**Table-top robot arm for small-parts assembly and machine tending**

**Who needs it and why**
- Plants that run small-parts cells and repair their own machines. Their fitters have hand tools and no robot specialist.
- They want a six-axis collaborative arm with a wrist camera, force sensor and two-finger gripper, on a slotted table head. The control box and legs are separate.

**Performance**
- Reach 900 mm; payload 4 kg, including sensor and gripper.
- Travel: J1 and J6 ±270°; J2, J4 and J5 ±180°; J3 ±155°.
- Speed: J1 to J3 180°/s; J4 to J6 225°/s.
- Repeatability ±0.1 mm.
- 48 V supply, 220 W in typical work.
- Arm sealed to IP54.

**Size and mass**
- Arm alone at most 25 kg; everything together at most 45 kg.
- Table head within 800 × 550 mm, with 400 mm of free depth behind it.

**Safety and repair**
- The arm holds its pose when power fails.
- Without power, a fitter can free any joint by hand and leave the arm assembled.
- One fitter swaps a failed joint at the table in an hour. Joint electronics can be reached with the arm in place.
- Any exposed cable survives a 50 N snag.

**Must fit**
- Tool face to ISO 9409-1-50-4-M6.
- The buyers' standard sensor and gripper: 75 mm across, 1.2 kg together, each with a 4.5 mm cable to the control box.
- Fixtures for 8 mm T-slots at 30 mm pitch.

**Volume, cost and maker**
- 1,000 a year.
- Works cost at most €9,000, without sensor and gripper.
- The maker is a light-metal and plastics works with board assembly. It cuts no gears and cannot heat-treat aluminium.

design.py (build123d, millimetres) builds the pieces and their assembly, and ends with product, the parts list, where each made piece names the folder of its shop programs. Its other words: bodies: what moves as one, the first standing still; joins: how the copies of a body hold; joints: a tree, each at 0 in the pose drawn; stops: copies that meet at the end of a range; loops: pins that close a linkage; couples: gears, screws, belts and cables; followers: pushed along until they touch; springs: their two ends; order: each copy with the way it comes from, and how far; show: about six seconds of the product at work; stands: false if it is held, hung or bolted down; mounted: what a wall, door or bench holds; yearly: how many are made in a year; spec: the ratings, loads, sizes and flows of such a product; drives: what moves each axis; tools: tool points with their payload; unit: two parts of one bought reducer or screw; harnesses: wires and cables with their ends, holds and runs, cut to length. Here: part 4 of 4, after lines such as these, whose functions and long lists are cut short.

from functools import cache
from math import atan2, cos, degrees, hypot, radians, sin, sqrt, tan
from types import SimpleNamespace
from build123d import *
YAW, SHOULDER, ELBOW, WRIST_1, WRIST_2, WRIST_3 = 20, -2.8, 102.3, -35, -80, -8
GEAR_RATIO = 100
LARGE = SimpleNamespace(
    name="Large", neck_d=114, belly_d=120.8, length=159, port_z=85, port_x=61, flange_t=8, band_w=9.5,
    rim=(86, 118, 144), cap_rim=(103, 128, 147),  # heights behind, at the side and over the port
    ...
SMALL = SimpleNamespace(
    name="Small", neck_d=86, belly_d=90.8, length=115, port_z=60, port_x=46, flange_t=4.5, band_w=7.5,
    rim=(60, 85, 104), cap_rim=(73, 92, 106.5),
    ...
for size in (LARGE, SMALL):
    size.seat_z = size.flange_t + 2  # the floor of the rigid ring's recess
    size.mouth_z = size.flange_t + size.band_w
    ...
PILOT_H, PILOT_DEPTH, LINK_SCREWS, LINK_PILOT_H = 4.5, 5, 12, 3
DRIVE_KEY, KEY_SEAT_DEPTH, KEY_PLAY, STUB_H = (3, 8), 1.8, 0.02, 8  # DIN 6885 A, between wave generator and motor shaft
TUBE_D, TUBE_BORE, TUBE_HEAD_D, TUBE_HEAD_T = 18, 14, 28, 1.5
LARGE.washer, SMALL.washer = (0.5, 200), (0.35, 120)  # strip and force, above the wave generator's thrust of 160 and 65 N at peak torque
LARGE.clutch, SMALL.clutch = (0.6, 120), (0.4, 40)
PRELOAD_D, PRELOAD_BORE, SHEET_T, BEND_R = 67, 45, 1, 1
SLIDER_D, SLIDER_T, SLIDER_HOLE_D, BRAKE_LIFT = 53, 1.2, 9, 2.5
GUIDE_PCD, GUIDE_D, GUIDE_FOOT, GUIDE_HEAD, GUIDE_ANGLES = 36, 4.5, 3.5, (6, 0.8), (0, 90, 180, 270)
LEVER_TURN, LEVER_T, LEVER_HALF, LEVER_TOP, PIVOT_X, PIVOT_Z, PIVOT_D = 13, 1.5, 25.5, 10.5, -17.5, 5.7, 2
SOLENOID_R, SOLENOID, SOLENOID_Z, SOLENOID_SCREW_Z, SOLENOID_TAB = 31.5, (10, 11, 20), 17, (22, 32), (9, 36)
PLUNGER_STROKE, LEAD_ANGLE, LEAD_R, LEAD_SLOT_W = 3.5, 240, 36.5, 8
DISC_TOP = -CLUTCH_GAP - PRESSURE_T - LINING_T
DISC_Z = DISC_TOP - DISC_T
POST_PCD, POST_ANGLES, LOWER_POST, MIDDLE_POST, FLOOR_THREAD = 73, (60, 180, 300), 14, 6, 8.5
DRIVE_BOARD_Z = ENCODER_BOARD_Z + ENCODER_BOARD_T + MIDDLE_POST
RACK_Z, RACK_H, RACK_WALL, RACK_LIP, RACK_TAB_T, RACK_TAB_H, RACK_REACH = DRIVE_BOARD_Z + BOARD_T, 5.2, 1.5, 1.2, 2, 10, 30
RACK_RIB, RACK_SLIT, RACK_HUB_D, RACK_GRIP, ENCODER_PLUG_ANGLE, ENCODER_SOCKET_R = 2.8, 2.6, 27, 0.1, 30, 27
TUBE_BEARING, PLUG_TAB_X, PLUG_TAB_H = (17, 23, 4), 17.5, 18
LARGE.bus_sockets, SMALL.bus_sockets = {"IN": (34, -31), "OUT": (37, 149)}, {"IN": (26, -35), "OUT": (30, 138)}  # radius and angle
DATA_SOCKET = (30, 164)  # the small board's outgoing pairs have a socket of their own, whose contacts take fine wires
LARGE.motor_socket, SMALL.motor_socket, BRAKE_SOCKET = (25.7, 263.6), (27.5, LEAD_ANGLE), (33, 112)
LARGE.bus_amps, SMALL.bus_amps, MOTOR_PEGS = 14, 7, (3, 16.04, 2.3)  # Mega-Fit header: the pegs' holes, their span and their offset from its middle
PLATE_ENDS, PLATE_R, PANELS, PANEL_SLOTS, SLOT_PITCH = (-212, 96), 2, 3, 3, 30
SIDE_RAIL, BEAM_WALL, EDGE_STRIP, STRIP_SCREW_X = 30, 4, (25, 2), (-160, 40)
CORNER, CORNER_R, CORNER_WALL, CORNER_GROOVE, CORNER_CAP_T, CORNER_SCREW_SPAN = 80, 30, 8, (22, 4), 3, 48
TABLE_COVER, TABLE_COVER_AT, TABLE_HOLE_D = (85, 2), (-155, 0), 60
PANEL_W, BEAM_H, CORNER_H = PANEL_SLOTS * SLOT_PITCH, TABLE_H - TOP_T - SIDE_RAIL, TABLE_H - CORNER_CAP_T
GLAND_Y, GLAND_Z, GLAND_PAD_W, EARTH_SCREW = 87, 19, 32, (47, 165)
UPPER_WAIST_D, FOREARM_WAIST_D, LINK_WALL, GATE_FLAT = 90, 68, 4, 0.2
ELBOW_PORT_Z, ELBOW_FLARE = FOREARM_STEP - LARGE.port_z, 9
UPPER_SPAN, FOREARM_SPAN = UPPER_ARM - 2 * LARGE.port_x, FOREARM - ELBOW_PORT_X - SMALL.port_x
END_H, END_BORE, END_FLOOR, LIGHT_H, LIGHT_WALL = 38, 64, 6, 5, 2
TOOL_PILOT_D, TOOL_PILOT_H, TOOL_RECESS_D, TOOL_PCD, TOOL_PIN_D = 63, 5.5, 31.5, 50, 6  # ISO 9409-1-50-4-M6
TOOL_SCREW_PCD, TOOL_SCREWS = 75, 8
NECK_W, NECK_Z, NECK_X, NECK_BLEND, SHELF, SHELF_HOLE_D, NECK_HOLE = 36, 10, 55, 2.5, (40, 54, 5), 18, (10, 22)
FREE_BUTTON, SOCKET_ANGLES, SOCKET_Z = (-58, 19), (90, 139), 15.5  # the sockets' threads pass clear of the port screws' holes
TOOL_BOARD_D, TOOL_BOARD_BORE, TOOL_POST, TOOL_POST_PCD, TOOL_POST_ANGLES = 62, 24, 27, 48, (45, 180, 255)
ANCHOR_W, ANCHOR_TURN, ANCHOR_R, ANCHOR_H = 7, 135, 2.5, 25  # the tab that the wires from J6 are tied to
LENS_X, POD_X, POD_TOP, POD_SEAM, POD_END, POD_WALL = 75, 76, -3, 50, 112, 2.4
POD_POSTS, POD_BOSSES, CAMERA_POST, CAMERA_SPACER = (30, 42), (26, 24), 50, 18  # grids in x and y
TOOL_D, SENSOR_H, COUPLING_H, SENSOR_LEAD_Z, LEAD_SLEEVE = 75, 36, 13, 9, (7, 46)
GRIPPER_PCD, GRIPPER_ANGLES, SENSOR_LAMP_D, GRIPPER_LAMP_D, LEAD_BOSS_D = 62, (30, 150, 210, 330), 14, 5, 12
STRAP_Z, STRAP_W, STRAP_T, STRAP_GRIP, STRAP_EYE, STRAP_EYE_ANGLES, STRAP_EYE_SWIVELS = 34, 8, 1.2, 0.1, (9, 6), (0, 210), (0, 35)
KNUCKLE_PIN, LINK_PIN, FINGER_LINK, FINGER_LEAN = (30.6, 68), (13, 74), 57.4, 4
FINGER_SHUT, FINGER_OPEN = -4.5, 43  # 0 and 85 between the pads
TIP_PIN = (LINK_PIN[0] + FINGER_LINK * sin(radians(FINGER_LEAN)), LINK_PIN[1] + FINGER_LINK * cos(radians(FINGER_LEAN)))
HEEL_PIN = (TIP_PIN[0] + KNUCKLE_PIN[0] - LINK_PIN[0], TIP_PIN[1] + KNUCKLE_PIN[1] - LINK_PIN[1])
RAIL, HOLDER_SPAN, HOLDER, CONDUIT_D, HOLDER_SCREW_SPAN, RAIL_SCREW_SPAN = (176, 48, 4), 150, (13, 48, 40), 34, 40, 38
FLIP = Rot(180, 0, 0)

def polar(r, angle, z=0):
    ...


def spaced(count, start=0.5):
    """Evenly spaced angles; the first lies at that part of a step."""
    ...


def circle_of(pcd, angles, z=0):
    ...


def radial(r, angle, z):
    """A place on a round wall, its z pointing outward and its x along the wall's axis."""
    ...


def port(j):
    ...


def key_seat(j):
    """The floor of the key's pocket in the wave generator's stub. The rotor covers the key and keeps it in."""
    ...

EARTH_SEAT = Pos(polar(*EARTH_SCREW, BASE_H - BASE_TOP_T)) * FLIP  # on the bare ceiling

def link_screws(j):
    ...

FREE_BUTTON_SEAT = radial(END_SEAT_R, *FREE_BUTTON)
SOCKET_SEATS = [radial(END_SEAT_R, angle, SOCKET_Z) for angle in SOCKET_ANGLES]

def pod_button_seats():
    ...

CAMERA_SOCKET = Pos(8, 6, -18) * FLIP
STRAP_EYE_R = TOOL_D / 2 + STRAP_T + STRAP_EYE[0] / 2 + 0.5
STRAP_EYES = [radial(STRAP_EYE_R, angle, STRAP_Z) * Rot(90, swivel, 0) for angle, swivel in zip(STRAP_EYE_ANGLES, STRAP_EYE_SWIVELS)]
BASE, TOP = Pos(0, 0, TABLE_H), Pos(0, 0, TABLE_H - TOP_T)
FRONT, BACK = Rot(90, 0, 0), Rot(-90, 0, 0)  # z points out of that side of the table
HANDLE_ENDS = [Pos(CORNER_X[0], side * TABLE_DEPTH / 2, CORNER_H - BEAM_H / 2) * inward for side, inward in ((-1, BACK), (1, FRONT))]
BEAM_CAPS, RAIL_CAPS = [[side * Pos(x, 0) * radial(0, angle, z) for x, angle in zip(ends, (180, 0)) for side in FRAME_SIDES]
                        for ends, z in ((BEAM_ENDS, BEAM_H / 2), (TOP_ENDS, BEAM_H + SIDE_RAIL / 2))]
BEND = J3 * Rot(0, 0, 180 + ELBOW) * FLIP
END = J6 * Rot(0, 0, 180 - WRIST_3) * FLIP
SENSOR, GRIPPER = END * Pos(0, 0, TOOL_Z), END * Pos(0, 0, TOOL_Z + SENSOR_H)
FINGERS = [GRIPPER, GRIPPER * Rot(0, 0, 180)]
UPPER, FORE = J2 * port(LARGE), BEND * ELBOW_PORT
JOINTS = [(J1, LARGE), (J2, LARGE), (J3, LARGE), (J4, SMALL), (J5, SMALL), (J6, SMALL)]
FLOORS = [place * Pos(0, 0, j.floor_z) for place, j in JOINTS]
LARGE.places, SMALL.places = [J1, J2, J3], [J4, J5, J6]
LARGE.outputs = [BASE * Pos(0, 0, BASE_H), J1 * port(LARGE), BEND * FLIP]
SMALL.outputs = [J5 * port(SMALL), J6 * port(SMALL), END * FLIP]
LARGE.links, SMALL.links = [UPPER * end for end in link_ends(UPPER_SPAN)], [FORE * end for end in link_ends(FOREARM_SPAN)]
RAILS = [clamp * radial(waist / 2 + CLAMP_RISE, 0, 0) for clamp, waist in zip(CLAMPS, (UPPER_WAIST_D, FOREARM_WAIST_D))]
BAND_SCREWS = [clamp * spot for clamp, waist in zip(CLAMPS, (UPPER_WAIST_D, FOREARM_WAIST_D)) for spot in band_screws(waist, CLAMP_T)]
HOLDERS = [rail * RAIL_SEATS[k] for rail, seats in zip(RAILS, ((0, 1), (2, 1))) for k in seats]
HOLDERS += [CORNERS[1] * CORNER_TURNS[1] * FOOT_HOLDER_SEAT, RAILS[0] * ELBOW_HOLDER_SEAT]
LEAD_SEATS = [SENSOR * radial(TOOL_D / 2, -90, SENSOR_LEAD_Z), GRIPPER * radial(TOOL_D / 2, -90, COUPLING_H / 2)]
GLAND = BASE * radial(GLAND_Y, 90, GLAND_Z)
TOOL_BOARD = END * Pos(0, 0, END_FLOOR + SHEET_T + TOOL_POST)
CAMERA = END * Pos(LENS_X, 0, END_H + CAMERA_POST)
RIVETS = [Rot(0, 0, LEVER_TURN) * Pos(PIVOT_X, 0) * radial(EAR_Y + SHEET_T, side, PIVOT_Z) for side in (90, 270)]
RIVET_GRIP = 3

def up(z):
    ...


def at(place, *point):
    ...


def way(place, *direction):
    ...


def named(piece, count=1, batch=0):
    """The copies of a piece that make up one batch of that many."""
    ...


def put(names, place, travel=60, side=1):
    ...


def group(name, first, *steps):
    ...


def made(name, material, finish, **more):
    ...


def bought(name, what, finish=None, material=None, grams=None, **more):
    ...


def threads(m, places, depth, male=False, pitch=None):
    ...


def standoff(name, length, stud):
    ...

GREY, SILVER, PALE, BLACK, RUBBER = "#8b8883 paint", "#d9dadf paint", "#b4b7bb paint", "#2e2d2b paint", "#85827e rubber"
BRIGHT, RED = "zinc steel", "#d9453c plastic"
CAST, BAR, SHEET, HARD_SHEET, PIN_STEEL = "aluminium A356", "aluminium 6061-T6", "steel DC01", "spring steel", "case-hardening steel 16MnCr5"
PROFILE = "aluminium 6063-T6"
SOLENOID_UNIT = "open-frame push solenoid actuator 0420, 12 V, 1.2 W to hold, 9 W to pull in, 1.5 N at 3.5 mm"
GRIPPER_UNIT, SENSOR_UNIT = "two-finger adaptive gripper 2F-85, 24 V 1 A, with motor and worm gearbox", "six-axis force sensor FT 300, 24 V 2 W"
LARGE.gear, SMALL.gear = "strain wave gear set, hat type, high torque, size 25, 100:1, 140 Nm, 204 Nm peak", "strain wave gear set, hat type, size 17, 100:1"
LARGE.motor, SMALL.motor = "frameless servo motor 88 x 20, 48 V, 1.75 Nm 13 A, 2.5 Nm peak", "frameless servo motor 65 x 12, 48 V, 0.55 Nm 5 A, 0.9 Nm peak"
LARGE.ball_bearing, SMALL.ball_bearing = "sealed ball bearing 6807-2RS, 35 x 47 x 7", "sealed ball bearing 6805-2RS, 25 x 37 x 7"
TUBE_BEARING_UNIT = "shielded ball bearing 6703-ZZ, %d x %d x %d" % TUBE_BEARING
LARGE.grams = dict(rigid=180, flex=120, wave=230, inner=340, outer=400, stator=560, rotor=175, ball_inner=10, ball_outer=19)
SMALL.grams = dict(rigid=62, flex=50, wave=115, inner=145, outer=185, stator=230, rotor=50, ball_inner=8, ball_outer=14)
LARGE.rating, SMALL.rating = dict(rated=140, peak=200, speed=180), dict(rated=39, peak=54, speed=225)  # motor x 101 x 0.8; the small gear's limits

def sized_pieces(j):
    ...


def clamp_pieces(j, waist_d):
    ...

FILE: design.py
def clamp_joins(j, link):
    layers = [link, *(f"{j.name} clamp {piece}-1" for piece in ("liner", "band"))]
    return [[outer, inner, "clamp"] for inner, outer in zip(layers, layers[1:])]


class Joint:
    """The copies of one joint module, with their bodies, joins, moves and steps."""

    def __init__(self, k, case, output, angle, travel):
        self.k, self.name, self.case, self.output, self.range = k, f"J{k + 1}", case, output, [-travel - angle, travel - angle]
        (self.place, self.size), self.floor = JOINTS[k], FLOORS[k]

    def own(self, piece, count=None):
        """This joint's copy, or copies; a name in lower case is that of a piece which comes in two sizes."""
        names = named(f"{self.size.name} {piece}", count or 1, self.k % 3) if piece.islower() else named(piece, count or 1, self.k)
        return names if count else names[0]

    def bodies(self):
        own, j, posts = self.own, self.size, len(self.size.cap_angles)
        front, rear = own("bearing outer ring", 2)
        case = ["housing", "cap", "cap band", "output outer ring", "flexspline", "adapter seal", "adapter plate", "stator",
                "drive board", "wave spring", "Preload plate", "Solenoid", "Encoder board", "Cable rack", "Tube bearing outer ring", "Window grommet"]
        return {
            self.case: [*map(own, case), rear, *own("cap post", posts), *own("cap screw", posts), *own("case screw", j.case_screws),
                        *own("Pressure ring", 2), *own("Lever rivet", 2), *own("Solenoid screw", 2), *own("Lower post", 3), *own("Middle post", 3),
                        *([*own("Rack screw", 3), own("Heat bridge"), *own("Bridge screw", 2), own("Gap pad")] if j is LARGE else [])],
            self.output: [*map(own, ["output flange", "centre tube", "dowel", "flange seal", "rigid ring", "output inner ring", "Output encoder ring"]),
                          *map(own, ["wave washer", "support ring", "seam band", "Tube bearing inner ring"]), front,
                          *own("port screw", 8), *own("ring screw", j.ring_screws)],
            f"{self.name} rotor": [*map(own, ["wave generator", "Drive key", "motor shaft", "rotor", "Ratchet", "Circlip", "Motor encoder ring"]),
                                   *own("bearing inner ring", 2)],
            f"{self.name} plunger": [own("Plunger")], f"{self.name} lever": [own("Brake lever")],
            f"{self.name} disc": [own("Brake disc"), *own("Friction plate", 2), *own("Guide pin", 4), *own("Brake spring", 4)],
            f"{self.name} catch": [own("Sliding plate"), *own("Guide bush", 4), *own("Catch pin", 2)]}

    def joins(self):
        own = self.own
        bonded = [("stator", "housing"), ("rotor", "motor shaft"), ("motor shaft", "wave generator"), ("centre tube", "output flange"),
                  ("Motor encoder ring", "motor shaft"), ("Output encoder ring", "centre tube"),
                  ("Tube bearing inner ring", "centre tube")]  # epoxy for stator and rotor, else retaining compound; the key carries the motor shaft's torque
        held = [("glue", "adapter plate", own("bearing outer ring", 2)[1:]), ("glue", "Brake disc", own("Friction plate", 2)),
                ("press", "support ring", [own("seam band")]), ("press", "wave generator", own("bearing inner ring", 2)),
                ("stake", "Brake disc", own("Guide pin", 4)), ("stake", "Sliding plate", own("Guide bush", 4) + own("Catch pin", 2)),
                ("press", "Cable rack", [own("Tube bearing outer ring")]), ("glue", "housing", [own("Window grommet")]),
                ("glue", "Heat bridge", [own("Gap pad")] if self.size is LARGE else [])]
        return [*([own(a), own(b), "glue"] for a, b in bonded), *([copy, own(host), how] for how, host, names in held for copy in names)]

    def joints(self):
        name, floor, lever = self.name, self.floor, self.floor * Rot(0, 0, LEVER_TURN)
        on, moves = (self.output, self.case) if self.k < 2 else (self.case, self.output)
        axis = way(self.place, 0, 0, 1 if self.size is LARGE else -1)
        return [
            {"name": name, "type": "hinge", "on": on, "moves": moves, "at": at(self.place, 0, 0, 25), "axis": axis, "range": self.range},
            {"name": f"{name} rotor", "type": "hinge", "on": self.case, "moves": f"{name} rotor", "at": at(self.place, 0, 0, 30), "axis": axis},
            {"name": f"{name} brake", "type": "slide", "on": self.case, "moves": f"{name} plunger", "at": at(floor, 0, SOLENOID_R, SOLENOID_Z),
             "axis": way(floor), "range": [0, PLUNGER_STROKE]},
            {"name": f"{name} lever", "type": "hinge", "on": self.case, "moves": f"{name} lever", "at": at(lever, PIVOT_X, 0, PIVOT_Z),
             "axis": way(lever, 0, -1, 0), "range": [0, 8.5]},
            {"name": f"{name} slip", "type": "hinge", "on": self.case, "moves": f"{name} disc", "at": at(floor, 0, 0, DISC_Z - 0.1), "axis": way(floor),
             "holds_by": [self.own("Pressure ring", 2)[1], self.own("Friction plate", 2)[1]]},
            {"name": f"{name} catch", "type": "slide", "on": f"{name} disc", "moves": f"{name} catch", "at": at(floor), "axis": way(floor),
             "range": [0, BRAKE_LIFT]}]

    def couple(self):
        return {"follows": f"{self.name} rotor", "drive": self.name, "ratio": (GEAR_RATIO + 1) * (-1 if self.k < 2 else 1),
                "between": [self.own("wave generator"), self.own("rigid ring")], "unit": True}

    def followers(self):
        return [{"joint": f"{self.name} lever", "between": [self.own("Brake lever"), self.own("Plunger")], "toward": 1},
                {"joint": f"{self.name} catch", "between": [self.own("Sliding plate"), self.own("Brake lever")], "toward": 1}]

    def stops(self):
        return [{"joint": f"{self.name} catch", "at": 0, "between": [self.own("Sliding plate"), self.own("Preload plate")]},
                {"joint": f"{self.name} catch", "at": BRAKE_LIFT, "between": [self.own("Guide bush", 4)[0], self.own("Guide pin", 4)[0]]}]

    def springs(self):
        return [{"copy": spring, "from": [f"{self.name} disc", at(self.floor, *polar(GUIDE_PCD / 2, angle, DISC_TOP))],
                 "to": [f"{self.name} catch", at(self.floor, *polar(GUIDE_PCD / 2, angle, SHEET_T))]}
                for spring, angle in zip(self.own("Brake spring", 4), GUIDE_ANGLES)]

    def drives(self):
        return [{"joint": self.name, "by": [self.own("stator"), self.own("rotor")], **self.size.rating, "brake": True},
                {"joint": f"{self.name} brake", "by": [self.own("Solenoid"), self.own("Plunger")], "rated": 1.5, "peak": 3, "speed": 100}]

    def module(self):
        """The whole joint is built, run in and calibrated at the bench."""
        own, j, name = self.own, self.size, self.name
        down = lambda names, travel=60, side=1: put(names, self.place, travel, side)
        inner, outer, linings, rings = (own(piece, 2) for piece in ("bearing inner ring", "bearing outer ring", "Friction plate", "Pressure ring"))
        return group(
            f"{name} module", [own("output inner ring"), own("output outer ring")], down(own("flexspline")), down(own("rigid ring"), 20, -1),
            # Both bearings are pressed on by their inner rings. The oval cam enters the flexspline at its open, toothed end, which gives.
            group(f"{name} generator", own("wave generator"), down([outer[0], inner[0]], 20, -1), down([outer[1], inner[1]], 40)),
            down(f"@{name} generator", 70, -1),
            # The port screws are dropped into the flange first, and stay captive under the output bearing.
            group(f"{name} flange", own("output flange"), down(own("flange seal"), 20), down(own("wave washer"), 20), down(own("centre tube"), 140, -1),
                  down(own("port screw", 8), 30)),
            down(f"@{name} flange", 130, -1), down(own("ring screw", j.ring_screws), 40, -1), put(own("Drive key"), self.place * key_seat(j), 10),
            group(f"{name} adapter", own("adapter plate"), down(own("adapter seal"), 20, -1)), down(f"@{name} adapter", 130),
            group(f"{name} shaft", own("motor shaft"), down(own("rotor"), 40, -1)), down(f"@{name} shaft", 130),
            group(f"{name} housing", own("housing"), down(own("stator"), 80, -1), put(own("Window grommet"), self.place * port(j), 15)),
            down(f"@{name} housing", 130), down(own("case screw", j.case_screws), 120),
            group(f"{name} catch", own("Sliding plate"), down(own("Catch pin", 2), 10), down(own("Guide bush", 4), 10, -1)),
            group(f"{name} brake", own("Brake disc"), down(linings[0], 10, -1), down(linings[1], 10), down(rings[1], 10), down(own("wave spring"), 10),
                  down(own("Preload plate"), 10), down(own("Brake spring", 4), 20),
                  down(f"@{name} catch", 40), down(own("Guide pin", 4), 20), down(own("Brake lever"), 40),
                  *(put(rivet, self.floor * spot, 10) for rivet, spot in zip(own("Lever rivet", 2), RIVETS)),
                  down([own("Solenoid"), own("Plunger")], 30), put(own("Solenoid screw", 2), self.floor * radial(1, 90, 0), 10)),
            down(rings[0], 70), down(f"@{name} brake", 70), down(own("Lower post", 3), 70), down(own("Ratchet")), down(own("Circlip")), down(own("Motor encoder ring")),
            *([down(own("Heat bridge")), down(own("Bridge screw", 2)), down(own("Gap pad"))] if j is LARGE else []),
            down(own("Encoder board")), down(own("Middle post", 3)), down(own("Output encoder ring")), down(own("drive board")),
            group(f"{name} rack", own("Cable rack"), down([own("Tube bearing outer ring"), own("Tube bearing inner ring")], 10, -1)), down(f"@{name} rack"),
            *([down(own("Rack screw", 3))] if j is LARGE else []), down(own("cap post", len(j.cap_angles)), 70))

    def steps(self):
        """The module is offered up on pilot and dowel. An open torque spanner reaches the port screws through the seam, which ring and band then shut."""
        return [self.module(), put(self.own("dowel"), self.place, 15), put(f"@{self.name} module", self.place, 20),
                *({"put": [self.own(piece)], "in_place": "opened"} for piece in ("support ring", "seam band"))]

    def closing(self):
        return [put(names, self.place, 70) for names in (self.own("cap band"), self.own("cap"), self.own("cap screw", len(self.size.cap_angles)))]


AXES = [Joint(0, "shoulder", "base", YAW, 270), Joint(1, "upper arm", "shoulder", SHOULDER, 180), Joint(2, "upper arm", "forearm", ELBOW, 155),
        Joint(3, "forearm", "wrist 1", WRIST_1, 180), Joint(4, "wrist 1", "wrist 2", WRIST_2, 180), Joint(5, "wrist 2", "tool", WRIST_3, 270)]


def link_copies(j, side):
    """A link's rings, screws and bands, and the conduit's clamp on it."""
    n = j.name
    return [*named(f"{n} link ring", 2), *named(f"{n} link screw", 2 * LINK_SCREWS), *named(f"{n} link ring screw", 16), *named(f"{n} dowel", 5)[3:],
            *named(f"{n} seam band", 5)[3:], f"{n} clamp liner-1", f"{n} clamp band-1", f"{n} clamp saddle-1", *named("Conduit rail", 1, side),
            *named("Band screw", 2, side), *named("Rail screw", 2, side), *named("Conduit holder", 2, side), *named("Holder screw", 4, side)]


def all_bodies():
    bodies = {
        "base": ["Table plate-1", "Base-1"], "shoulder": [],
        "upper arm": ["Upper arm-1", *link_copies(LARGE, 0), "Conduit bracket-1", *named("Bracket screw", 2), "Conduit holder-6", *named("Holder screw", 2, 5)],
        "forearm": ["Forearm-1", "Elbow bend-1", *link_copies(SMALL, 1)], "wrist 1": [], "wrist 2": [],
        "tool": [name for count, pieces in {
            1: ["End module", "Cable anchor", "Tool board", "Light ring", "Tool flange", "Guiding button", "Camera hood", "Camera", "Lens cover", "Camera window",
                "Neck tape", "Seam tape", "Tool pin", "Force sensor", "Gripper coupling", "Gripper body", "Light diffuser", "Sensor lamp", "Gripper lamp",
                "Cable strap"],
            2: ["Tool socket", "Lead sleeve"], 3: ["Tool board post", "Tool board screw", "Pod button", "Button nut"],
            4: ["Hood screw", "Camera post", "Lens cover post", "Lens cover screw", "Sensor screw", "Coupling screw", "Gripper screw", "Palm screw"],
            6: ["Sensor case screw"], TOOL_SCREWS: ["Tool flange screw"]}.items() for piece in pieces for name in named(piece, count)]}
    for axis in AXES:
        for body, names in axis.bodies().items():
            bodies.setdefault(body, []).extend(names)
    for k in (1, 2):
        bodies[f"knuckle {k}"] = [f"Knuckle-{k}", f"Finger bar-{k}", *named("Bar pin", 3, k - 1)]
        bodies[f"link {k}"] = [f"Finger link-{k}", *named("Link pin", 2, k - 1)]
        bodies[f"finger {k}"] = [f"Finger-{k}", f"Fingertip-{k}", f"Finger pad-{k}"]
    return bodies


def finger_joints(k):
    place = FINGERS[k - 1]
    hinge = lambda name, on, pin: {"name": f"{name} {k}", "type": "hinge", "on": on, "moves": f"{name} {k}", "at": at(place, 0, *pin), "axis": way(place, -1, 0, 0)}
    return [{**hinge("knuckle", "tool", KNUCKLE_PIN), "range": [FINGER_SHUT, FINGER_OPEN]}, hinge("link", "tool", LINK_PIN), hinge("finger", f"link {k}", TIP_PIN)]


def link_ring_steps(j, end):
    n, place = j.name, j.links[end]
    return [put(f"{n} dowel-{end + 4}", place, 15), put(f"{n} link ring-{end + 1}", place, 20), put(named(f"{n} link ring screw", 8, end), place, 40)]


def link_screw_steps(j, end):
    screws = zip(named(f"{j.name} link screw", LINK_SCREWS, end), link_screws(j))
    return [*(put(screw, j.links[end] * spot, 15) for screw, spot in screws), {"put": [f"{j.name} seam band-{end + 4}"], "in_place": "opened"}]


def clamp_steps(j, side):
    return [*({"put": [f"{j.name} clamp {piece}-1"], "in_place": "wound"} for piece in ("liner", "band")), put(f"{j.name} clamp saddle-1", RAILS[side], 50),
            *(put(screw, place, 15) for screw, place in zip(named("Band screw", 2, side), BAND_SCREWS[2 * side:])),
            *(put(named(piece, count, side), RAILS[side], 50) for piece, count in (("Conduit rail", 1), ("Rail screw", 2), ("Conduit holder", 2), ("Holder screw", 4)))]


def table_steps():
    """The frame is screwed to the plate from below, before the table is stood up."""
    sides = [step for k, (outward, posts) in enumerate(((FRONT, 1), (BACK, 0))) for step in (
        put(named("Edge strip", 1, k), outward, 20), put(named("Strip screw", 2, k), outward, 20),
        put(named("Table post", 2, posts), outward, 20), put(named("Post screw", 4, k), outward, 50, -1))]
    return [group("table", "Table plate-1", put(named("Table rail", 2), TOP, 20, -1), put(named("Table beam", 2), TOP, 20, -1), put(named("Frame screw", 6), TOP, 110, -1)),
            {"put": ["@table"]}, put([*named("Table panel", PANELS)[::2], "Table end panel-1"], TOP, 30), put("Table panel-2", TOP, 30),
            put(named("Panel screw", 2 * PANELS + 2), TOP, 40), *sides, put(named("Post cap", 4), TOP, 20),
            *(put(named(cap, 2, end), BEAM_CAPS[2 * end], 15) for cap in ("Beam cap", "Rail cap") for end in (0, 1)),
            group("handle", "Table handle-1", *(put(f"Handle flange-{k}", end, 20, -1) for k, end in enumerate(HANDLE_ENDS, 1))), put("@handle", TOP),
            *(put(named("Handle screw", 2, k), end, 20) for k, end in enumerate(HANDLE_ENDS)), put("Table cover-1", TOP, 20)]


def all_steps():
    buttons = [step for k, seat in enumerate(pod_button_seats(), 1) for step in (put(f"Pod button-{k}", END * seat, 15), put(f"Button nut-{k}", END * seat, 8, -1))]
    return [
        *table_steps(), put(named("Base pin", 2), BASE, 20),
        group("base", "Base-1", put("Cable gland-1", GLAND, 20), put("Earth screw-1", BASE, 60, -1),
              put("Base cover-1", BASE, 10, -1), put(named("Base cover screw", 4), BASE, 15, -1)),
        put("@base", BASE, 20), put(named("Base bolt", 4), BASE, 80),
        *AXES[0].steps(), *AXES[1].steps(), *link_ring_steps(LARGE, 0), put("Upper arm-1", UPPER, 30), *link_screw_steps(LARGE, 0),
        group("elbow", "Elbow bend-1", *AXES[2].steps(), *link_ring_steps(LARGE, 1), *link_ring_steps(SMALL, 0)),
        put("@elbow", UPPER, 30), *link_screw_steps(LARGE, 1), put("Forearm-1", FORE, 30), *link_screw_steps(SMALL, 0),
        group("wrist", "End module-1", *AXES[5].steps(), *AXES[4].steps(), *AXES[3].steps(), *link_ring_steps(SMALL, 1)),
        put("@wrist", FORE, 30), *link_screw_steps(SMALL, 1),
        put("Guiding button-1", END * FREE_BUTTON_SEAT, 15), *(put(f"Tool socket-{k}", END * seat, 15) for k, seat in enumerate(SOCKET_SEATS, 1)),
        {"put": ["Neck tape-1"], "in_place": "wound"},
        group("hood", "Camera hood-1", *buttons, put("Seam tape-1", END, 10)), put("@hood", END, 45, -1), put(named("Hood screw", 4), END, 30),
        put("Cable anchor-1", END, 40), put(named("Tool board post", 3), END, 40), put("Tool board-1", END, 30), put(named("Tool board screw", 3), END, 20),
        put(named("Camera post", 4), END, 20), put("Camera-1", END, 30), put(named("Lens cover post", 4), END, 30),
        group("lens cover", "Lens cover-1", put("Camera window-1", END, 10), put("Light diffuser-1", END, 10)),
        put("@lens cover", END, 80), put(named("Lens cover screw", 4), END, 15),
        put("Light ring-1", END, 80), put("Tool flange-1", END, 80), put(named("Tool flange screw", TOOL_SCREWS), END, 20),
        *(step for axis in AXES for step in axis.closing()),
        put("Tool pin-1", END, 15),
        group("sensor", ["Force sensor-1", "Sensor lamp-1", *named("Sensor case screw", 6)], put("Lead sleeve-1", LEAD_SEATS[0], 10)),
        put("@sensor", END, 20), put(named("Sensor screw", 4), END, 50),
        group("coupling", "Gripper coupling-1", put("Lead sleeve-2", LEAD_SEATS[1], 10)), put("@coupling", END, 20), put(named("Coupling screw", 4), END, 30),
        put(["Gripper body-1", "Gripper lamp-1", *named("Palm screw", 4), *named("Bar pin", 6), *named("Link pin", 4),
             *(name for piece in ("Knuckle", "Finger bar", "Finger link", "Finger", "Fingertip", "Finger pad") for name in named(piece, 2))], END, 20),
        put(named("Gripper screw", 4), END, 50), {"put": ["Cable strap-1"], "in_place": "tied"}, *clamp_steps(LARGE, 0), *clamp_steps(SMALL, 1),
        put("Conduit bracket-1", HOLDERS[5], 70), put(named("Bracket screw", 2), RAILS[0], 20),
        *(put(named(piece, count, k), HOLDERS[k], 45) for k in (4, 5) for piece, count in (("Conduit holder", 1), ("Holder screw", 2)))]


# ---------------------------------------------------------------- wiring
ENCODER_NETS, BRAKE_NETS = ["+5V", "GND", "SCK", "MOSI", "MISO", "MOTOR_SELECT", "OUTPUT_SELECT", "TEMP"], ["+12V_SAFE", "BRAKE"]
BUTTON_NETS, TOOL_BUS_ANGLE, TOOL_DATA_ANGLE = ["POINT", "VISION", "GRIP", "FREE"], 217, 278
POWER_NETS, POWER_COLOURS = [*["+48V"] * 3, *["GND"] * 3, "STO1", "STO2", "PE"], [*["red"] * 3, *["black"] * 3, "yellow", "violet", "green-yellow"]
TOOL_PLUGS = {"Camera": (-16, ["+5V", "LIGHT", "GND"]), "Pod buttons": (18, [net for button in BUTTON_NETS[:3] for net in (button, "GND")]),
              "Digital socket": (SOCKET_ANGLES[0], ["TOOL_24V", "TOOL_24V", "DI0", "DI1", "DI2", "DO0", "DO1", "DO2", "GND", "GND"]),
              "Analogue socket": (SOCKET_ANGLES[1], ["TOOL_24V", "TOOL_24V", "DI3", "DO3", "AI", "GND", "GND"]), "Guiding button": (FREE_BUTTON[0], ["FREE", "GND"])}
TOOL_CORES = [("+24V", "red", 1), ("GND", "black", 1), ("RS485+", "white", 0.05), ("RS485-", "green", 0.05), ("COMMON", "grey", 0.05)]
LARGE.bus_awg, LARGE.motor_awg, LARGE.motor_amps, LARGE.bundle, LARGE.arch_z, LARGE.port_bend = 18, 14, 13, 6, 60, 21
SMALL.bus_awg, SMALL.motor_awg, SMALL.motor_amps, SMALL.bundle, SMALL.arch_z, SMALL.port_bend = 24, 22, 5, 4.5, 46, 12
THREADED = {"fitted_in_place": True}  # this housing goes on after the wires are threaded
LINK_CLOSED = [f"{j.name} link screw-{2 * LINK_SCREWS}" for j in (LARGE, SMALL)]
USB_CORES, FINE_PAIR_D = [("USB+", "green"), ("USB-", "white"), ("USB_GND", "black")], 0.8  # a fine pair is two thin-walled AWG32 wires
BUS_NAMES = ["Robot cable", *(f"Bus J{k} to J{k + 1}" for k in range(1, 6)), "Bus J6 to tool"]
ROBOT_CABLE = [(0, 205, -20), (0, 205, 40), (0, 182, 96), (0, 125, 119)]  # over the table's rear edge, and down to the control box
CABLE_TAIL = [(-395, 165, -20), (-395, 165, 40), (-405, 164, 72), (-430, 164, 86), (-455, 176, 86)]
# The conduit's way, from the table's rear post to the wrist. The loop that hangs behind the table pays out as J1 turns
CONDUIT_LOOP = [(-455, 310, 25), (-380, 478, 20), (-230, 518, 40), (-120, 408, 85), (-110, 200, 118)]
CONDUIT_TABLE = [(-139, 0, 118), (-124, -70, 118), (-74, -140, 118), (-4, -186, 120), (65, -198, 131), (110, -190, 162), (136, -180, 205),
                 (143, -171, 261), (140, -165, 318)]
CONDUIT_ARCH = [(146, -153, 554), (142, -139, 572), (135, -119, 582), (123, -98, 583), (109, -81, 576), (95, -68, 560), (87, -60, 540)]
CONDUIT_ELBOW = [(85, -25, 450), (70, 40, 420), (45, 105, 440), (20, 140, 500), (0, 145, 570), (-20, 120, 635), (-45, 75, 690), (-75, 15, 720)]
CONDUIT_HOOK = [(-268, -106, 702), (-279, -112, 700), (-288, -120, 696), (-295, -128, 691), (-301, -137, 683), (-303, -146, 675), (-303, -156, 667), (-302, -166, 660)]
CONDUIT_LEANS = {2: (-12, -8, 0), 3: (14, 0, 0), 4: (10, 12, 0), 6: (0, 15, 0)}  # the ribs let it lie askew in the narrow holders from which it bends away
CABLE_LOOP = [(-285, -210, 640), (-250, -280, 620), (-235, -360, 580), (-260, -435, 525), (-335, -460, 480), (-405, -415, 470)]
# Each lead turns back from its sleeve to the strap; x, y and z from the gripper's mounting face
LEAD_TURNS = {"sensor": [(4, -107, -19), (14, -119, 2), (24, -110, 26), (31, -85, 36), (40, -40, 37)],
              "gripper": [(4, -98, 10), (14, -105, 18), (25, -98, 27), (31, -80, 31), (40, -40, 32)]}
FREE_LENGTHS = {"Robot cable": [212, 42, 220], "Bus J1 to J2": [188], "Bus J2 to J3": [426], "Bus J3 to J4": [584], "Bus J4 to J5": [148], "Bus J5 to J6": [148],
                "Bus J6 to tool": [142], "Tool plug": [22], "Tool data": [24], "Camera data": [125], "Earth": [78],
                "Large tube camera": [19], "Large port camera": [19], "Small tube camera": [19], "Small port camera": [18],
                "Large tube IN": [70], "Large tube OUT": [70], "Large port IN": [60], "Large port OUT": [90],
                "Small tube OUT": [45], "Small tube data": [50], "Small port IN": [34], "Large motor": [92], "Small motor": [75], "Encoders": [18],
                "Brake": [24], "Digital socket": [45], "Analogue socket": [45], "Guiding button": [42], "Camera": [125],
                "Pod button b1": [25], "Pod button b2": [30], "Pod button b3": [31], "Pod buttons": [70],
                "Conduit": [20, 1650, 150, 192, 685, 155, 100], "Tail": [175], "Wrist loop": [620, 162], "Lead sensor": [196], "Lead gripper": [148]}


def data_nets(side):
    return [f"{side}_{line}" for line in ("TX+", "TX-", "RX+", "RX-")]


def run(name, *stations, **more):
    """Ends, holds and points in turn; each stretch takes its free length from the list of lengths."""
    lengths, via = iter(FREE_LENGTHS.get(name, ())), []
    for k, station in enumerate(stations, 1):
        via += [station, next(lengths, 0)] if isinstance(station, str) and k < len(stations) else [station]
    return {"via": via, **more}


def lead(copy, place, by="lead", **more):
    return {"on": copy, "by": by, "at": at(place), "out": way(place), "row": way(place, 0, 1, 0), **more}


def hold(place, **how):
    return {**how, "at": at(place), "along": way(place)}


def bus_end(axis, side, later=None):
    """Plugs, tie and way of the bus at one joint. IN faces the base: it comes by the centre tube at J1 and J2, and by the port at the others.
    An end that is threaded through the joint is tied and plugged later."""
    j, floor, tie_z = axis.size, axis.floor, RACK_Z + RACK_H + RACK_TAB_H - 2.5
    by_tube, step, rack = (side == "IN") == (axis.k < 2), {"after": later} if later else {}, axis.own("Cable rack")
    if by_tube:
        tie, out = Vector(polar((TUBE_BORE - j.bundle) / 2 - 0.5, 60, tie_z)), [at(floor, 1.5, 2.5, RACK_Z), at(axis.place, 0, 0, 0)]
    else:
        tie = Vector(RACK_REACH + j.bundle / 2 + 0.3, 0, tie_z)
        out = [at(floor, j.port_x - j.port_bend, 0, 10), at(axis.place, j.port_x - 2, 0, j.port_z + 2)]
    socket = lambda ref: {"board": axis.own("drive board"), "ref": ref, **step}
    arch = lambda place: at(floor, *tuple((tie + Vector(polar(*place))) / 2)[:2], j.arch_z)
    name, knot, usb, data = f"{j.name} {'tube' if by_tube else 'port'}", f"{side} tie", f"{side} camera", f"{side} data"
    ends = {side: socket("J1" if side == "IN" else "J2") | (THREADED if later else {}),
            usb: {"on": rack, "by": "PicoBlade 3", "at": at(floor, PLUG_TAB_X, 2.5, RACK_Z + RACK_H + PLUG_TAB_H - 1), "row": way(floor),
                  "out": way(floor, -1 if by_tube else 1, 0, 0), **step, **({"mates": f"{BUS_NAMES[axis.k]}.IN camera"} if side == "OUT" else {})}}
    runs = [run(f"{name} {side}", knot, arch(j.bus_sockets[side]), side), run(f"{name} camera", knot, usb)]
    pairs = (side, len(POWER_NETS))
    if j is SMALL and side == "OUT":
        ends[data], pairs = socket("J6"), (data, 0)
        runs.append(run(f"{name} data", knot, arch(DATA_SOCKET), data))
    return SimpleNamespace(ends=ends, holds={knot: hold(floor * Pos(tie), tie=rack, **step)}, runs=runs, out=out, pairs=pairs)


def power_wires(j, fused=False):
    """Three wires each for 48 V and its return, two stop channels and the earth."""
    wires = [[net, f"OUT.{k}", f"IN.{k}", f"AWG{28 if 'STO' in net else j.bus_awg} PTFE flex {colour}", round(j.bus_amps / 3, 1) if k < 7 else 0.01]
             for k, (net, colour) in enumerate(zip(POWER_NETS, POWER_COLOURS), 1)]
    for k in range(3 * fused):
        wires[k][:2] = "WRIST_48V>+48V", f"OUT.{len(POWER_NETS) + 5 + k}"
    return wires


def data_pairs(first, second, mm2, d):
    """EtherCAT's two twisted pairs, crossed; first and second are an end and the number of pins before its pairs."""
    a, b = data_nets("OUT"), data_nets("IN")
    core = lambda m, n, colour: [f"{a[m]}>{b[n]}", str(first[1] + m + 1), str(second[1] + n + 1), colour, 0.02]
    return [{"kind": f"2x{mm2} twisted pair robot cable", "d": d, "from": first[0], "to": second[0], "cores": [core(m, n, colour), core(m + 1, n + 1, "white")]}
            for m, n, colour in ((0, 2, "orange"), (2, 0, "green"))]


def usb_cable(first, second, kind="3x0.03 screened", d=1.4, cores=USB_CORES):
    return {"kind": f"{kind} twisted pair robot cable", "d": d, "from": first, "to": second,
            "cores": [[net, str(k), str(k), colour, 0.02] for k, (net, colour) in enumerate(cores, 1)]}


def bus_section(k, *between, closed=None, **cover):
    """From joint k to the next, with the camera's pair. It is plugged in the joint that is fitted first, and what follows is threaded over it."""
    one, other = AXES[k:k + 2]
    first, second = (one, other) if one.size is LARGE else (other, one)
    later = {second: closed or second.own("seam band")}
    a, b, name = bus_end(one, "OUT", later.get(one)), bus_end(other, "IN", later.get(other)), BUS_NAMES[k + 1]
    return {"name": name, "after": first.own("seam band"), "ends": a.ends | b.ends, "holds": a.holds | b.holds,
            "runs": [run(name, "OUT tie", *a.out, *between, *b.out[::-1], "IN tie", **cover), *a.runs, *b.runs],
            "wires": power_wires(other.size, one.size is not other.size),
            "cables": [*data_pairs(a.pairs, b.pairs, 0.08, 1.5 if one.size is LARGE else 1.2), usb_cable("OUT camera", "IN camera")]}


def tool_bus():
    """J6 turns 270 degrees each way on the 127 mm between its ties, 2130 a metre. So all three pairs are fine and have no jacket here: they bear 2500."""
    a, name, later, (ground, colour) = bus_end(AXES[5], "OUT", "Tool board post-1"), BUS_NAMES[6], {"after": "Tool board screw-1"}, USB_CORES[2]
    to_camera = [at(TOOL_BOARD, 6, 0, -1), *(at(END, x, 0, NECK_HOLE[1] + 2.5) for x in (END_BORE / 2, NECK_X + 1)), at(END, LENS_X + 2, 2, END_H - 4)]
    return {"name": name, "after": "Tool board post-1",
            "ends": {**a.ends, "IN": {"board": "Tool board-1", "ref": "J1", **later}, "IN data": {"board": "Tool board-1", "ref": "J7", **later},
                     "camera": lead("Camera-1", CAMERA * CAMERA_SOCKET, "JST SH 3", after="Camera-1")},
            "holds": {**a.holds, "anchor": hold(END * up(END_FLOOR + ANCHOR_H - 2.5), tie="Cable anchor-1")},
            "runs": [run(name, "OUT tie", *a.out, "anchor"), *a.runs, run("Tool plug", "anchor", at(TOOL_BOARD, *polar(3, TOOL_BUS_ANGLE, 2)), "IN"),
                     run("Tool data", "anchor", at(TOOL_BOARD, *polar(4, TOOL_DATA_ANGLE, 2)), "IN data"), run("Camera data", "anchor", *to_camera, "camera")],
            "wires": [*power_wires(SMALL), [ground, "OUT camera.3", "camera.3", f"AWG32 PTFE flex {colour}", 0.02]],
            "cables": [*data_pairs(a.pairs, ("IN data", 0), 0.03, FINE_PAIR_D), usb_cable("OUT camera", "camera", "2x0.03", FINE_PAIR_D, USB_CORES[:2])]}

def robot_cable():
    """It comes from the control box and is fitted while the base is open. Its screen ends in the gland."""
    b, nets = bus_end(AXES[0], "IN", AXES[0].own("seam band")), POWER_NETS + data_nets("IN")
    cores = [(net, colour, 0.75 if net in ("+48V", "GND", "PE") else 0.14, round(LARGE.bus_amps / 3, 1) if net in ("+48V", "GND") else 0.02)
             for net, colour in [*zip(nets, [*POWER_COLOURS, "orange", "white", "green", "white"]), ("PE", "green-yellow"), *USB_CORES]]
    pins = [*(f"IN.{k + 1}" for k in range(len(nets))), "earth.1"]
    pair = usb_cable("strip", "IN camera")
    for k, core in enumerate(pair["cores"], len(pins) + 1):
        core[1] = str(k)
    return {"name": BUS_NAMES[0], "after": "Earth screw-1",
            "ends": {"box": {"by": "open", "at": ROBOT_CABLE[0], "out": way(BASE)}, "strip": hold(GLAND * up(-30) * FLIP, by="strip"),
                     "earth": {"on": "Earth screw-1", "by": "ring M4", "at": at(BASE * EARTH_SEAT), "out": way(BASE, 1, 0, 0), "row": way(BASE * FLIP)}, **b.ends},
            "holds": {"gland": hold(GLAND * up(12), by="Cable gland-1"), **b.holds},
            "runs": [run("Robot cable", "box", *ROBOT_CABLE[1:], "gland", "strip", at(BASE, 0, 8, GLAND_Z + 10), *b.out[::-1], "IN tie"), *b.runs, run("Earth", "strip", "earth")],
            "cables": [{"kind": f"{len(cores)}x0.14 screened robot cable with screened twisted pairs", "d": 10, "from": "box", "to": "strip",
                        "cores": [[net, str(k), str(k), f"{colour} {mm2} mm2", amps] for k, (net, colour, mm2, amps) in enumerate(cores, 1)]}, pair],
            "wires": [[net, f"strip.{k}", pin, f"{mm2} mm2 PTFE flex {colour}", amps] for k, ((net, colour, mm2, amps), pin) in enumerate(zip(cores, pins), 1)]}


def jumper(name, after, first, second, points, nets, wire, amps, kind=None):
    """A net that has two contacts of the second end has two wires, which meet at one pin of the first."""
    colours = ("red", "white", "black", "yellow", "green", "blue", "violet", "grey")
    pin = {net: k for k, net in enumerate(dict.fromkeys(nets), 1)}
    return {"name": name, "after": after, "ends": {"a": first, "b": second}, "runs": [run(kind or name, "a", *points, "b")],
            "wires": [[net, f"a.{pin[net]}", f"b.{k}", f"{wire} PTFE {colours[pin[net] - 1]}", amps] for k, net in enumerate(nets, 1)]}


def joint_leads(axis):
    j, floor, own = axis.size, axis.floor, axis.own
    socket = lambda ref: {"board": own("drive board"), "ref": ref}
    winding = Rot(0, 0, LEAD_ANGLE) * Pos(LEAD_R, 0, j.stack_top + j.winding) if j is LARGE else radial(j.stator_d / 2 - 3, LEAD_ANGLE, j.stack_top + 1.2)
    crown = (Vector(polar(LEAD_R, LEAD_ANGLE, j.arch_z)) + Vector(polar(*j.motor_socket, j.arch_z))) / 2
    up_and_over = [*(at(floor, *polar(r, LEAD_ANGLE, z)) for r, z in ((LEAD_R + 1, 0), (LEAD_R + 0.5, RACK_Z + 14))), at(floor, *crown)]
    coil = Pos(1 - SOLENOID[0] / 2, SOLENOID_R, SOLENOID_Z + SOLENOID[2])
    return [jumper(f"{axis.name} motor", f"@{axis.name} rack", lead(own("stator"), axis.place * winding, pitch=2.5 if j is LARGE else 2), socket("J3") | THREADED, up_and_over,
                   "UVW", f"AWG{j.motor_awg}", j.motor_amps, f"{j.name} motor"),
            jumper(f"{axis.name} brake", f"@{axis.name} rack", lead(own("Solenoid"), floor * coil, pitch=2), socket("J4"), [at(floor * coil, -4, 0, 7)],
                   BRAKE_NETS, "AWG26", 0.3, "Brake"),
            # This lead is plugged to the encoder board before the drive board covers it.
            jumper(f"{axis.name} encoders", own("Encoder board"), {"board": own("Encoder board"), "ref": "J1"}, socket("J5") | {"after": own("drive board")},
                   [at(floor, *polar(LEAD_R - 1, ENCODER_PLUG_ANGLE, DRIVE_BOARD_Z - 0.5))], ENCODER_NETS, "AWG30", 0.05, "Encoders")]


def end_module_leads():
    socket = {name: {"board": "Tool board-1", "ref": f"J{k}"} | THREADED for k, name in enumerate(TOOL_PLUGS, 2)}
    nets = {name: nets for name, (_, nets) in TOOL_PLUGS.items()}
    bore = lambda name: [at(TOOL_BOARD, *polar(r, TOOL_PLUGS[name][0], z)) for r, z in ((16, -7), (8.5, -1))]
    neck = lambda y: [at(END, x, y, NECK_HOLE[1]) for x in (NECK_X + 1, END_BORE / 2)]
    wall = [("Digital socket", "Tool socket-1", SOCKET_SEATS[0], 11, 1), ("Analogue socket", "Tool socket-2", SOCKET_SEATS[1], 11, 1),
            ("Guiding button", "Guiding button-1", FREE_BUTTON_SEAT, 10, 0.01)]
    buttons = {f"b{k}": lead(f"Pod button-{k}", END * seat * up(-10) * FLIP, pitch=2) for k, seat in enumerate(pod_button_seats(), 1)}
    return [*(jumper(name, "Tool board screw-1", lead(copy, END * seat * up(-depth) * FLIP, pitch=0.9), socket[name], bore(name), nets[name], "AWG28", amps)
              for name, copy, seat, depth, amps in wall),
            jumper("Camera", "Camera-1", lead("Camera-1", CAMERA * up(-18) * FLIP, pitch=1), socket["Camera"],
                   [at(END, LENS_X - 4, -2, END_H - 4), *neck(-2), *bore("Camera")], nets["Camera"], "AWG28", 0.5),
            {"name": "Pod buttons", "after": "Tool board screw-1", "ends": {**buttons, "board": socket["Pod buttons"]},
             "holds": {"y": hold(END * Pos(0, 2) * radial(NECK_X + 5, 0, NECK_HOLE[1]))},
             "runs": [*(run(f"Pod button {end}", end, "y") for end in buttons), run("Pod buttons", "y", *neck(2), *bore("Pod buttons"), "board")],
             "wires": [[net, f"b{k // 2 + 1}.{k % 2 + 1}", f"board.{k + 1}", f"AWG28 PTFE {'black' if k % 2 else 'white'}", 0.01]
                       for k, net in enumerate(nets["Pod buttons"])]}]


def tool_cables():
    """The sensor's and the gripper's cables run outside, in a corrugated conduit, and go on to the control box from the table's rear post.
    Each free length covers the whole range of the joints that it crosses."""
    units = {"sensor": (1, -1), "gripper": (2, 1)}
    bores = {k: place * radial(0, 0, HOLDER[2] / 2) * Rot(*CONDUIT_LEANS.get(k, (0, 0, 0))) for k, place in enumerate(HOLDERS, 1)}
    foot, (*hook, mouth) = bores[5] * up(-FREE_LENGTHS["Conduit"][0]), CONDUIT_HOOK
    beside = lambda side, points: [at(Pos(3 * side, 0, -3 * side), *point) for point in points]
    on_strap = [at(GRIPPER, *polar(STRAP_EYE_R, angle, STRAP_Z)) for angle in range(*STRAP_EYE_ANGLES[::-1], -25)[2:]]
    return {"name": "Tool cables",
            "ends": {**{unit: lead(f"Lead sleeve-{k}", LEAD_SEATS[k - 1] * up(LEAD_SLEEVE[1])) for unit, (k, _) in units.items()},
                     **{f"{unit} box": {"by": "open", "at": beside(side, CABLE_TAIL)[0], "out": way(BASE)} for unit, (_, side) in units.items()}},
            "holds": {"foot": hold(foot), "mouth": hold(Location(Plane(mouth, z_dir=Vector(mouth) - hook[-1]))),  # the conduit's two ends
                      **{f"h{k}": hold(bore, by=f"Conduit holder-{k}") for k, bore in bores.items()},
                      **{f"clip {k}": hold(GRIPPER * eye, by="Cable strap-1") for k, eye in enumerate(STRAP_EYES, 1)}},
            "runs": [run("Conduit", "foot", "h5", *CONDUIT_LOOP, *CONDUIT_TABLE, "h1", "h2", *CONDUIT_ARCH, "h6", *CONDUIT_ELBOW, "h3", "h4", *hook, "mouth",
                         cover="conduit 25"),
                     *(run("Tail", f"{unit} box", *beside(side, CABLE_TAIL[1:]), "foot") for unit, (_, side) in units.items()),
                     run("Wrist loop", "mouth", *CABLE_LOOP, "clip 2", *on_strap, "clip 1"),
                     *(run(f"Lead {unit}", unit, *(at(GRIPPER, *point) for point in LEAD_TURNS[unit]), "clip 1") for unit in units)],
            "cables": [{"kind": "5x0.14 screened robot cable", "d": 4.5, "from": f"{unit} box", "to": unit,
                        "cores": [[f"{unit} {net}", str(k), str(k), colour, amps] for k, (net, colour, amps) in enumerate(TOOL_CORES, 1)]} for unit in units]}


def all_harnesses():
    return [robot_cable(), bus_section(0), bus_section(1, at(UPPER, 0, 0, UPPER_SPAN / 2), closed=LINK_CLOSED[0], cover="braid"),
            bus_section(2, at(BEND, 12, 0, ELBOW_PORT_Z - 10), at(FORE), at(FORE, 0, 0, FOREARM_SPAN / 2), closed=LINK_CLOSED[1]),
            bus_section(3), bus_section(4), tool_bus(),
            *(leads for axis in AXES for leads in joint_leads(axis)), *end_module_leads(), tool_cables()]


product = {
    "name": "Six-axis collaborative robot arm with wrist camera",
    "yearly": 1000,
    "pieces": {
        **made("Table plate", BAR, "aluminium"), **made("Base", CAST, PALE), **made("Base cover", "aluminium 5052-H32", "aluminium"),
        **bought("Base pin", "ISO2338 6x16"), **bought("Base bolt", "ISO4762 M10x25", BRIGHT), **bought("Base cover screw", "ISO7380 M3x6"),
        **bought("Cable gland", "EMC cable gland M20 x 1.5, IP68, black", BLACK, "brass C360", 40, threads=threads(20, [Pos()], 9, True, 1.5)),
        **bought("Earth screw", "ISO4762 M4x8"), **bought("Table cover", f"blanking cover {TABLE_COVER[0]} for a {TABLE_HOLE_D} mm hole", "aluminium", BAR),
        **made("Table panel", PROFILE, "aluminium"), **made("Table end panel", PROFILE, "aluminium"), **made("Table rail", PROFILE, "aluminium"),
        **made("Table beam", PROFILE, "aluminium"), **made("Table post", PROFILE, "aluminium"), **made("Edge strip", PROFILE, "aluminium"),
        **made("Table handle", "stainless steel 304", "steel"), **made("Handle flange", "stainless steel 304", "steel"),
        **bought("Post cap", f"end cap for a {CORNER} x {CORNER} R{CORNER_R} corner profile", "#dcdde2 plastic", "PA6"),
        **bought("Beam cap", f"end cap for a {SIDE_RAIL} x {BEAM_H} box tube", "#dcdde2 plastic", "PA6"),
        **bought("Rail cap", f"end cap for a {SIDE_RAIL} x {SIDE_RAIL} slotted profile", "#dcdde2 plastic", "PA6"),
        **bought("Panel screw", "ISO4762 M4x16"), **bought("Frame screw", "ISO4762 M6x45"), **bought("Post screw", "ISO4762 M5x40"),
        **bought("Handle screw", "ISO7380 M5x12", BRIGHT), **bought("Strip screw", "ISO7380 M5x12", BRIGHT),
        **sized_pieces(LARGE), **sized_pieces(SMALL), **bought("Drive key", "parallel key DIN 6885 A {0} x {0} x {1}".format(*DRIVE_KEY), "steel", "steel C45"),
        **made("Brake disc", HARD_SHEET, "blackened steel"), **made("Friction plate", "phenolic laminate", "#5a4636 plastic"),
        **made("Pressure ring", HARD_SHEET, "blackened steel"), **made("Preload plate", SHEET, "blackened steel"),
        **made("Sliding plate", HARD_SHEET, "blackened steel"), **made("Brake lever", SHEET, "blackened steel"), **made("Ratchet", "steel C45", "blackened steel"),
        **made("Guide pin", PIN_STEEL, "blackened steel"), **made("Guide bush", "brass C260", "brass"), **made("Catch pin", PIN_STEEL, "blackened steel"),
        **made("Brake spring", "spring steel", "steel"), **bought("Lever rivet", f"RIVET {PIVOT_D}x{RIVET_GRIP}"),
        **bought("Solenoid", SOLENOID_UNIT, "zinc steel", "mild steel S235", 10,
                 threads=threads(2, [radial(SOLENOID[1] / 2, 90, z - SOLENOID_Z) for z in SOLENOID_SCREW_Z], 3)),
        **bought("Plunger", SOLENOID_UNIT, "steel", "mild steel S235", 2), **bought("Solenoid screw", "ISO4762 M2x3"),
        **bought("Circlip", "circlip DIN 471 24 x 1.2", "blackened steel", "spring steel", flexible=True),
        **bought("Motor encoder ring", "magnetic nonius encoder ring 21.5 x 44.5, 32 and 31 pole pairs", "#3b302a plastic", "stainless steel 430", 11),
        **bought("Output encoder ring", "magnetic nonius encoder ring 17 x 44.5, 32 and 31 pole pairs", "#3b302a plastic", "stainless steel 430", 12),
        **bought("Tube bearing inner ring", TUBE_BEARING_UNIT, "steel", "bearing steel 100Cr6", 1.5),
        **bought("Tube bearing outer ring", TUBE_BEARING_UNIT, "steel", "bearing steel 100Cr6", 2.5), **made("Window grommet", "rubber NBR", "black rubber"),
        **standoff("Lower post", LOWER_POST, 6), **standoff("Middle post", MIDDLE_POST, 6), **bought("Rack screw", "ISO4762 M3x10"),
        **made("Encoder board", "FR4", "green"), **made("Cable rack", "acetal (POM)", "white plastic"), **made("Cable anchor", "stainless steel 304", "steel"),
        **made("Heat bridge", BAR, "aluminium"), **bought("Bridge screw", "ISO10642 M3x25"),
        **bought("Gap pad", "self-adhesive thermal gap pad 25 x 10 x 2, 5 W/mK", "#8fa3b8 rubber", "silicone"),
        **made("Upper arm", CAST, GREY), **made("Forearm", CAST, GREY), **made("Elbow bend", CAST, PALE),
        **made("End module", CAST, SILVER), **made("Tool flange", BAR, "aluminium"), **made("Light ring", "silicone", "#cfd6ff plastic"),
        **made("Tool board", "FR4", "green"), **standoff("Tool board post", TOOL_POST, 6), **bought("Tool board screw", "ISO7380 M3x6"),
        **bought("Tool flange screw", "ISO4762 M3x12"), **bought("Tool pin", "ISO2338 6x12"),
        **bought("Guiding button", "push button M12, 24 V 0.1 A, IP65", "chrome", "stainless steel 304", 6, threads=threads(12, [Pos()], 10, True, 0.75)),
        **bought("Pod button", "push button M10, 24 V 0.1 A, IP65", "chrome", "stainless steel 304", 4, threads=threads(10, [Pos()], 10, True, 0.75)),
        **bought("Button nut", "panel nut M10 x 0.75", "steel", "brass C360", threads=threads(10, [up(2)], 2, pitch=0.75)),
        **bought("Tool socket", "M8 panel socket with cap, 24 V 1.5 A", "black plastic", "brass C360", 6, threads=threads(8, [Pos()], 11, True, 0.5)),
        **made("Camera hood", "PC-ABS", SILVER), **made("Lens cover", "PC-ABS", SILVER), **made("Camera window", "acrylic", "clear"),
        **bought("Neck tape", "self-adhesive foam sealing tape 9 x 1.5", "#b4b7bb rubber", "foam"),
        **bought("Seam tape", "self-adhesive foam sealing tape 2 x 1.5", "#b4b7bb rubber", "foam"),
        **bought("Hood screw", "TAPPING 2.9x13"), **bought("Lens cover screw", "ISO7380 M3x8", BRIGHT), **made("Light diffuser", "acrylic", "white plastic"),
        **standoff("Camera post", CAMERA_POST, 5), **standoff("Lens cover post", CAMERA_SPACER, 6),
        **bought("Camera", "5 MP autofocus USB camera module with ring light, 5 V 2.5 W", "black plastic", "ABS", 70),
        **bought("Force sensor", SENSOR_UNIT, BLACK, BAR, 300, threads=threads(6, circle_of(TOOL_PCD, spaced(4, 0), SENSOR_H), 10)),
        **bought("Sensor case screw", SENSOR_UNIT, BRIGHT, "stainless steel 304", 0.4), **bought("Sensor lamp", SENSOR_UNIT, RED, "PC", 0.3),
        **bought("Palm screw", GRIPPER_UNIT, BRIGHT, "stainless steel 304", 0.5), **bought("Gripper lamp", GRIPPER_UNIT, RED, "PC", 0.1),
        **bought("Gripper coupling", "gripper coupling with spring contacts, 24 V", BLACK, BAR, 120,
                 threads=threads(5, circle_of(GRIPPER_PCD, GRIPPER_ANGLES, COUPLING_H), COUPLING_H - 2)),
        **bought("Lead sleeve", "bend relief sleeve for 4.5 mm cable", "#a3977d plastic", "TPU", 3),
        **bought("Cable strap", f"cable strap {STRAP_W} x 300 with two clips for {STRAP_EYE[0]} mm", "black plastic", "PA6", flexible=True),
        **bought("Sensor screw", "ISO4762 M6x12"), **bought("Coupling screw", "ISO4762 M6x12"), **bought("Gripper screw", "ISO4762 M5x35"),
        **bought("Gripper body", GRIPPER_UNIT, BLACK, BAR, 560), **bought("Knuckle", GRIPPER_UNIT, "aluminium", BAR, 12),
        **bought("Finger bar", GRIPPER_UNIT, BLACK, BAR, 28), **bought("Finger link", GRIPPER_UNIT, BLACK, BAR, 26),
        **bought("Finger", GRIPPER_UNIT, BLACK, BAR, 12), **bought("Fingertip", GRIPPER_UNIT, "aluminium", BAR, 20),
        **bought("Finger pad", GRIPPER_UNIT, "black rubber", "silicone", 2),
        **bought("Bar pin", GRIPPER_UNIT, "steel", "stainless steel 304", 4), **bought("Link pin", GRIPPER_UNIT, "steel", "stainless steel 304", 6),
        **bought("Large clamp liner", "rubber liner for a 22 mm band, 90 mm", "#d8d5cf rubber", "silicone"),
        **bought("Small clamp liner", "rubber liner for a 22 mm band, 68 mm", "black rubber", "rubber EPDM"),
        **clamp_pieces(LARGE, UPPER_WAIST_D), **clamp_pieces(SMALL, FOREARM_WAIST_D), **bought("Band screw", "ISO4762 M5x10", BRIGHT),
        **made("Conduit rail", "aluminium 5052-H32", BLACK), **bought("Rail screw", "ISO7380 M4x8", BRIGHT),
        **made("Conduit bracket", "aluminium 5052-H32", BLACK), **bought("Bracket screw", "ISO7380 M4x8", "blackened steel"),
        **bought("Conduit holder", "conduit holder for 34 mm", "#3a3936 plastic", "PA6"), **bought("Holder screw", "ISO4762 M3x40", BRIGHT)},
    "bodies": all_bodies(),
    "joins": [
        *(join for axis in AXES for join in axis.joins()),
        # Dowels are m6 in H7 holes and are drawn at their nominal size; the seam bands are stretched on, not pressed
        *([f"Large dowel-{k}", host, "press"] for k, host in enumerate(["Base-1", "Large housing-1", "Elbow bend-1", "Large housing-2", "Large housing-3"], 1)),
        *([f"Small dowel-{k}", host, "press"] for k, host in enumerate(["Small housing-2", "Small housing-3", "End module-1", "Elbow bend-1", "Small housing-1"], 1)),
        *([f"{n} seam band-{k}", link, "press"] for n, link in (("Large", "Upper arm-1"), ("Small", "Forearm-1")) for k in (4, 5)),
        *clamp_joins(LARGE, "Upper arm-1"), *clamp_joins(SMALL, "Forearm-1"), ["Cable strap-1", "Gripper body-1", "clamp"],
        *([pin, "Table plate-1", "press"] for pin in named("Base pin", 2)), ["Tool pin-1", "Tool flange-1", "press"], ["Table cover-1", "Table plate-1", "rests"],
        *([cap, post, "press"] for cap, post in zip(named("Post cap", 4), named("Table post", 4))),
        *([cap, bar, "press"] for kind in ("Beam", "Rail") for cap, bar in zip(named(f"{kind} cap", 4), 2 * named(f"Table {kind.lower()}", 2))),
        ["Lead sleeve-1", "Force sensor-1", "press"], ["Lead sleeve-2", "Gripper coupling-1", "press"],  # they come fitted to their units
        ["Camera window-1", "Lens cover-1", "glue"], ["Light diffuser-1", "Camera window-1", "glue"],
        ["Neck tape-1", "End module-1", "glue"], ["Seam tape-1", "Camera hood-1", "glue"]],
    "joints": [*(joint for axis in AXES for joint in axis.joints()), *finger_joints(1), *finger_joints(2)],
    "loops": [{"between": [f"finger {k}", f"knuckle {k}"], "at": at(place, 0, *HEEL_PIN), "axis": way(place, 1, 0, 0)} for k, place in enumerate(FINGERS, 1)],
    "couples": [*(axis.couple() for axis in AXES),
                {"follows": "knuckle 2", "drive": "knuckle 1", "ratio": 1, "between": ["Knuckle-2", "Knuckle-1"], "unit": True}],
    "followers": [follower for axis in AXES for follower in axis.followers()],
    "stops": [stop for axis in AXES for stop in axis.stops()],
    "springs": [spring for axis in AXES for spring in axis.springs()],
    "drives": [*(drive for axis in AXES for drive in axis.drives()),
               {"joint": "knuckle 1", "by": ["Gripper body-1", "Knuckle-1"], "rated": 7, "peak": 13, "speed": 80, "brake": True}],
    "tools": [{"on": "Tool flange-1", "at": at(SENSOR), "payload_kg": 4}],
    # Rails: 48 V from the control box, which holds its 14 A fuse, on three wires each way; a 7 A fuse on the board of J3 guards the wrist's thinner wires,
    # and a 2 A fuse the tool board. The earth core is screwed to the base and goes on to every housing by the boards' posts. Each drive board makes 12 V 1 A
    # for its gates and brake (0.75 A to pull in, then pulsed down to 0.3 A), 5 V and 3.3 V; the tool board makes 24 V 2 A for the lamps and the two
    # tool sockets (1.5 A, behind a 2 A fuse), 5 V for the camera, and 3.3 V. The camera's data run past the boards, with a plug pair under each cap.
    # The bus enters every board at J1, EtherCAT's port 0, and leaves by J2 (its pairs by J6 on the small boards).
    # Each motor (13 A large, 5 A small) hangs on J3 of its drive board, its brake solenoid on J4 and its two encoders on J5. Camera, pod buttons,
    # sockets and guiding button hang on J2 to J6 of the tool board. The stop button in the control box opens the two 48 V channels STO1 and STO2. On either
    # one the motors brake at once, for 0.5 s at most, and after about 1 s every joint cuts the 12 V of its gate drivers and brake (stop category 1),
    # so that the catch pins enter a ratchet at rest. Sensor and gripper take 24 V from the control box by the conduit.
    "harnesses": all_harnesses(),
    # Screws and posts have thread locker, but for those that touch PC-ABS, which it cracks: cap screws and lens cover screws have a nylon patch
    # instead, and the hood screws cut their threads dry
    "order": all_steps(),
    "show": [{"move": {"J1": 30, "J2": 8, "J3": 4, "J4": 14, "J5": -12, "J6": 20, "knuckle 1": FINGER_OPEN}, "seconds": 1.5},
             {"move": {"J2": 16, "J3": 8, "J4": 2}, "seconds": 0.8}, {"move": {"knuckle 1": 10}, "seconds": 0.5},
             {"move": {"J1": -25, "J2": 2, "J3": -14, "J4": 22, "J5": 25, "J6": -45}, "seconds": 1.6},
             {"move": {"knuckle 1": FINGER_OPEN}, "seconds": 0.5},
             {"move": {"J1": 0, "J2": 0, "J3": 0, "J4": 0, "J5": 0, "J6": 0, "knuckle 1": 0}, "seconds": 1.3}],
    "spec": {"grams": 22600 + 1200 + 1000 + 14000,  # arm; sensor and gripper; conduit with holders and the table's head, both estimated
             "volts": 48, "watts": 220, "ip": 54, "mates": [["Tool flange-1", "PCD 50"]]},
    "stands": False, "mounted": ["Table plate-1"]}
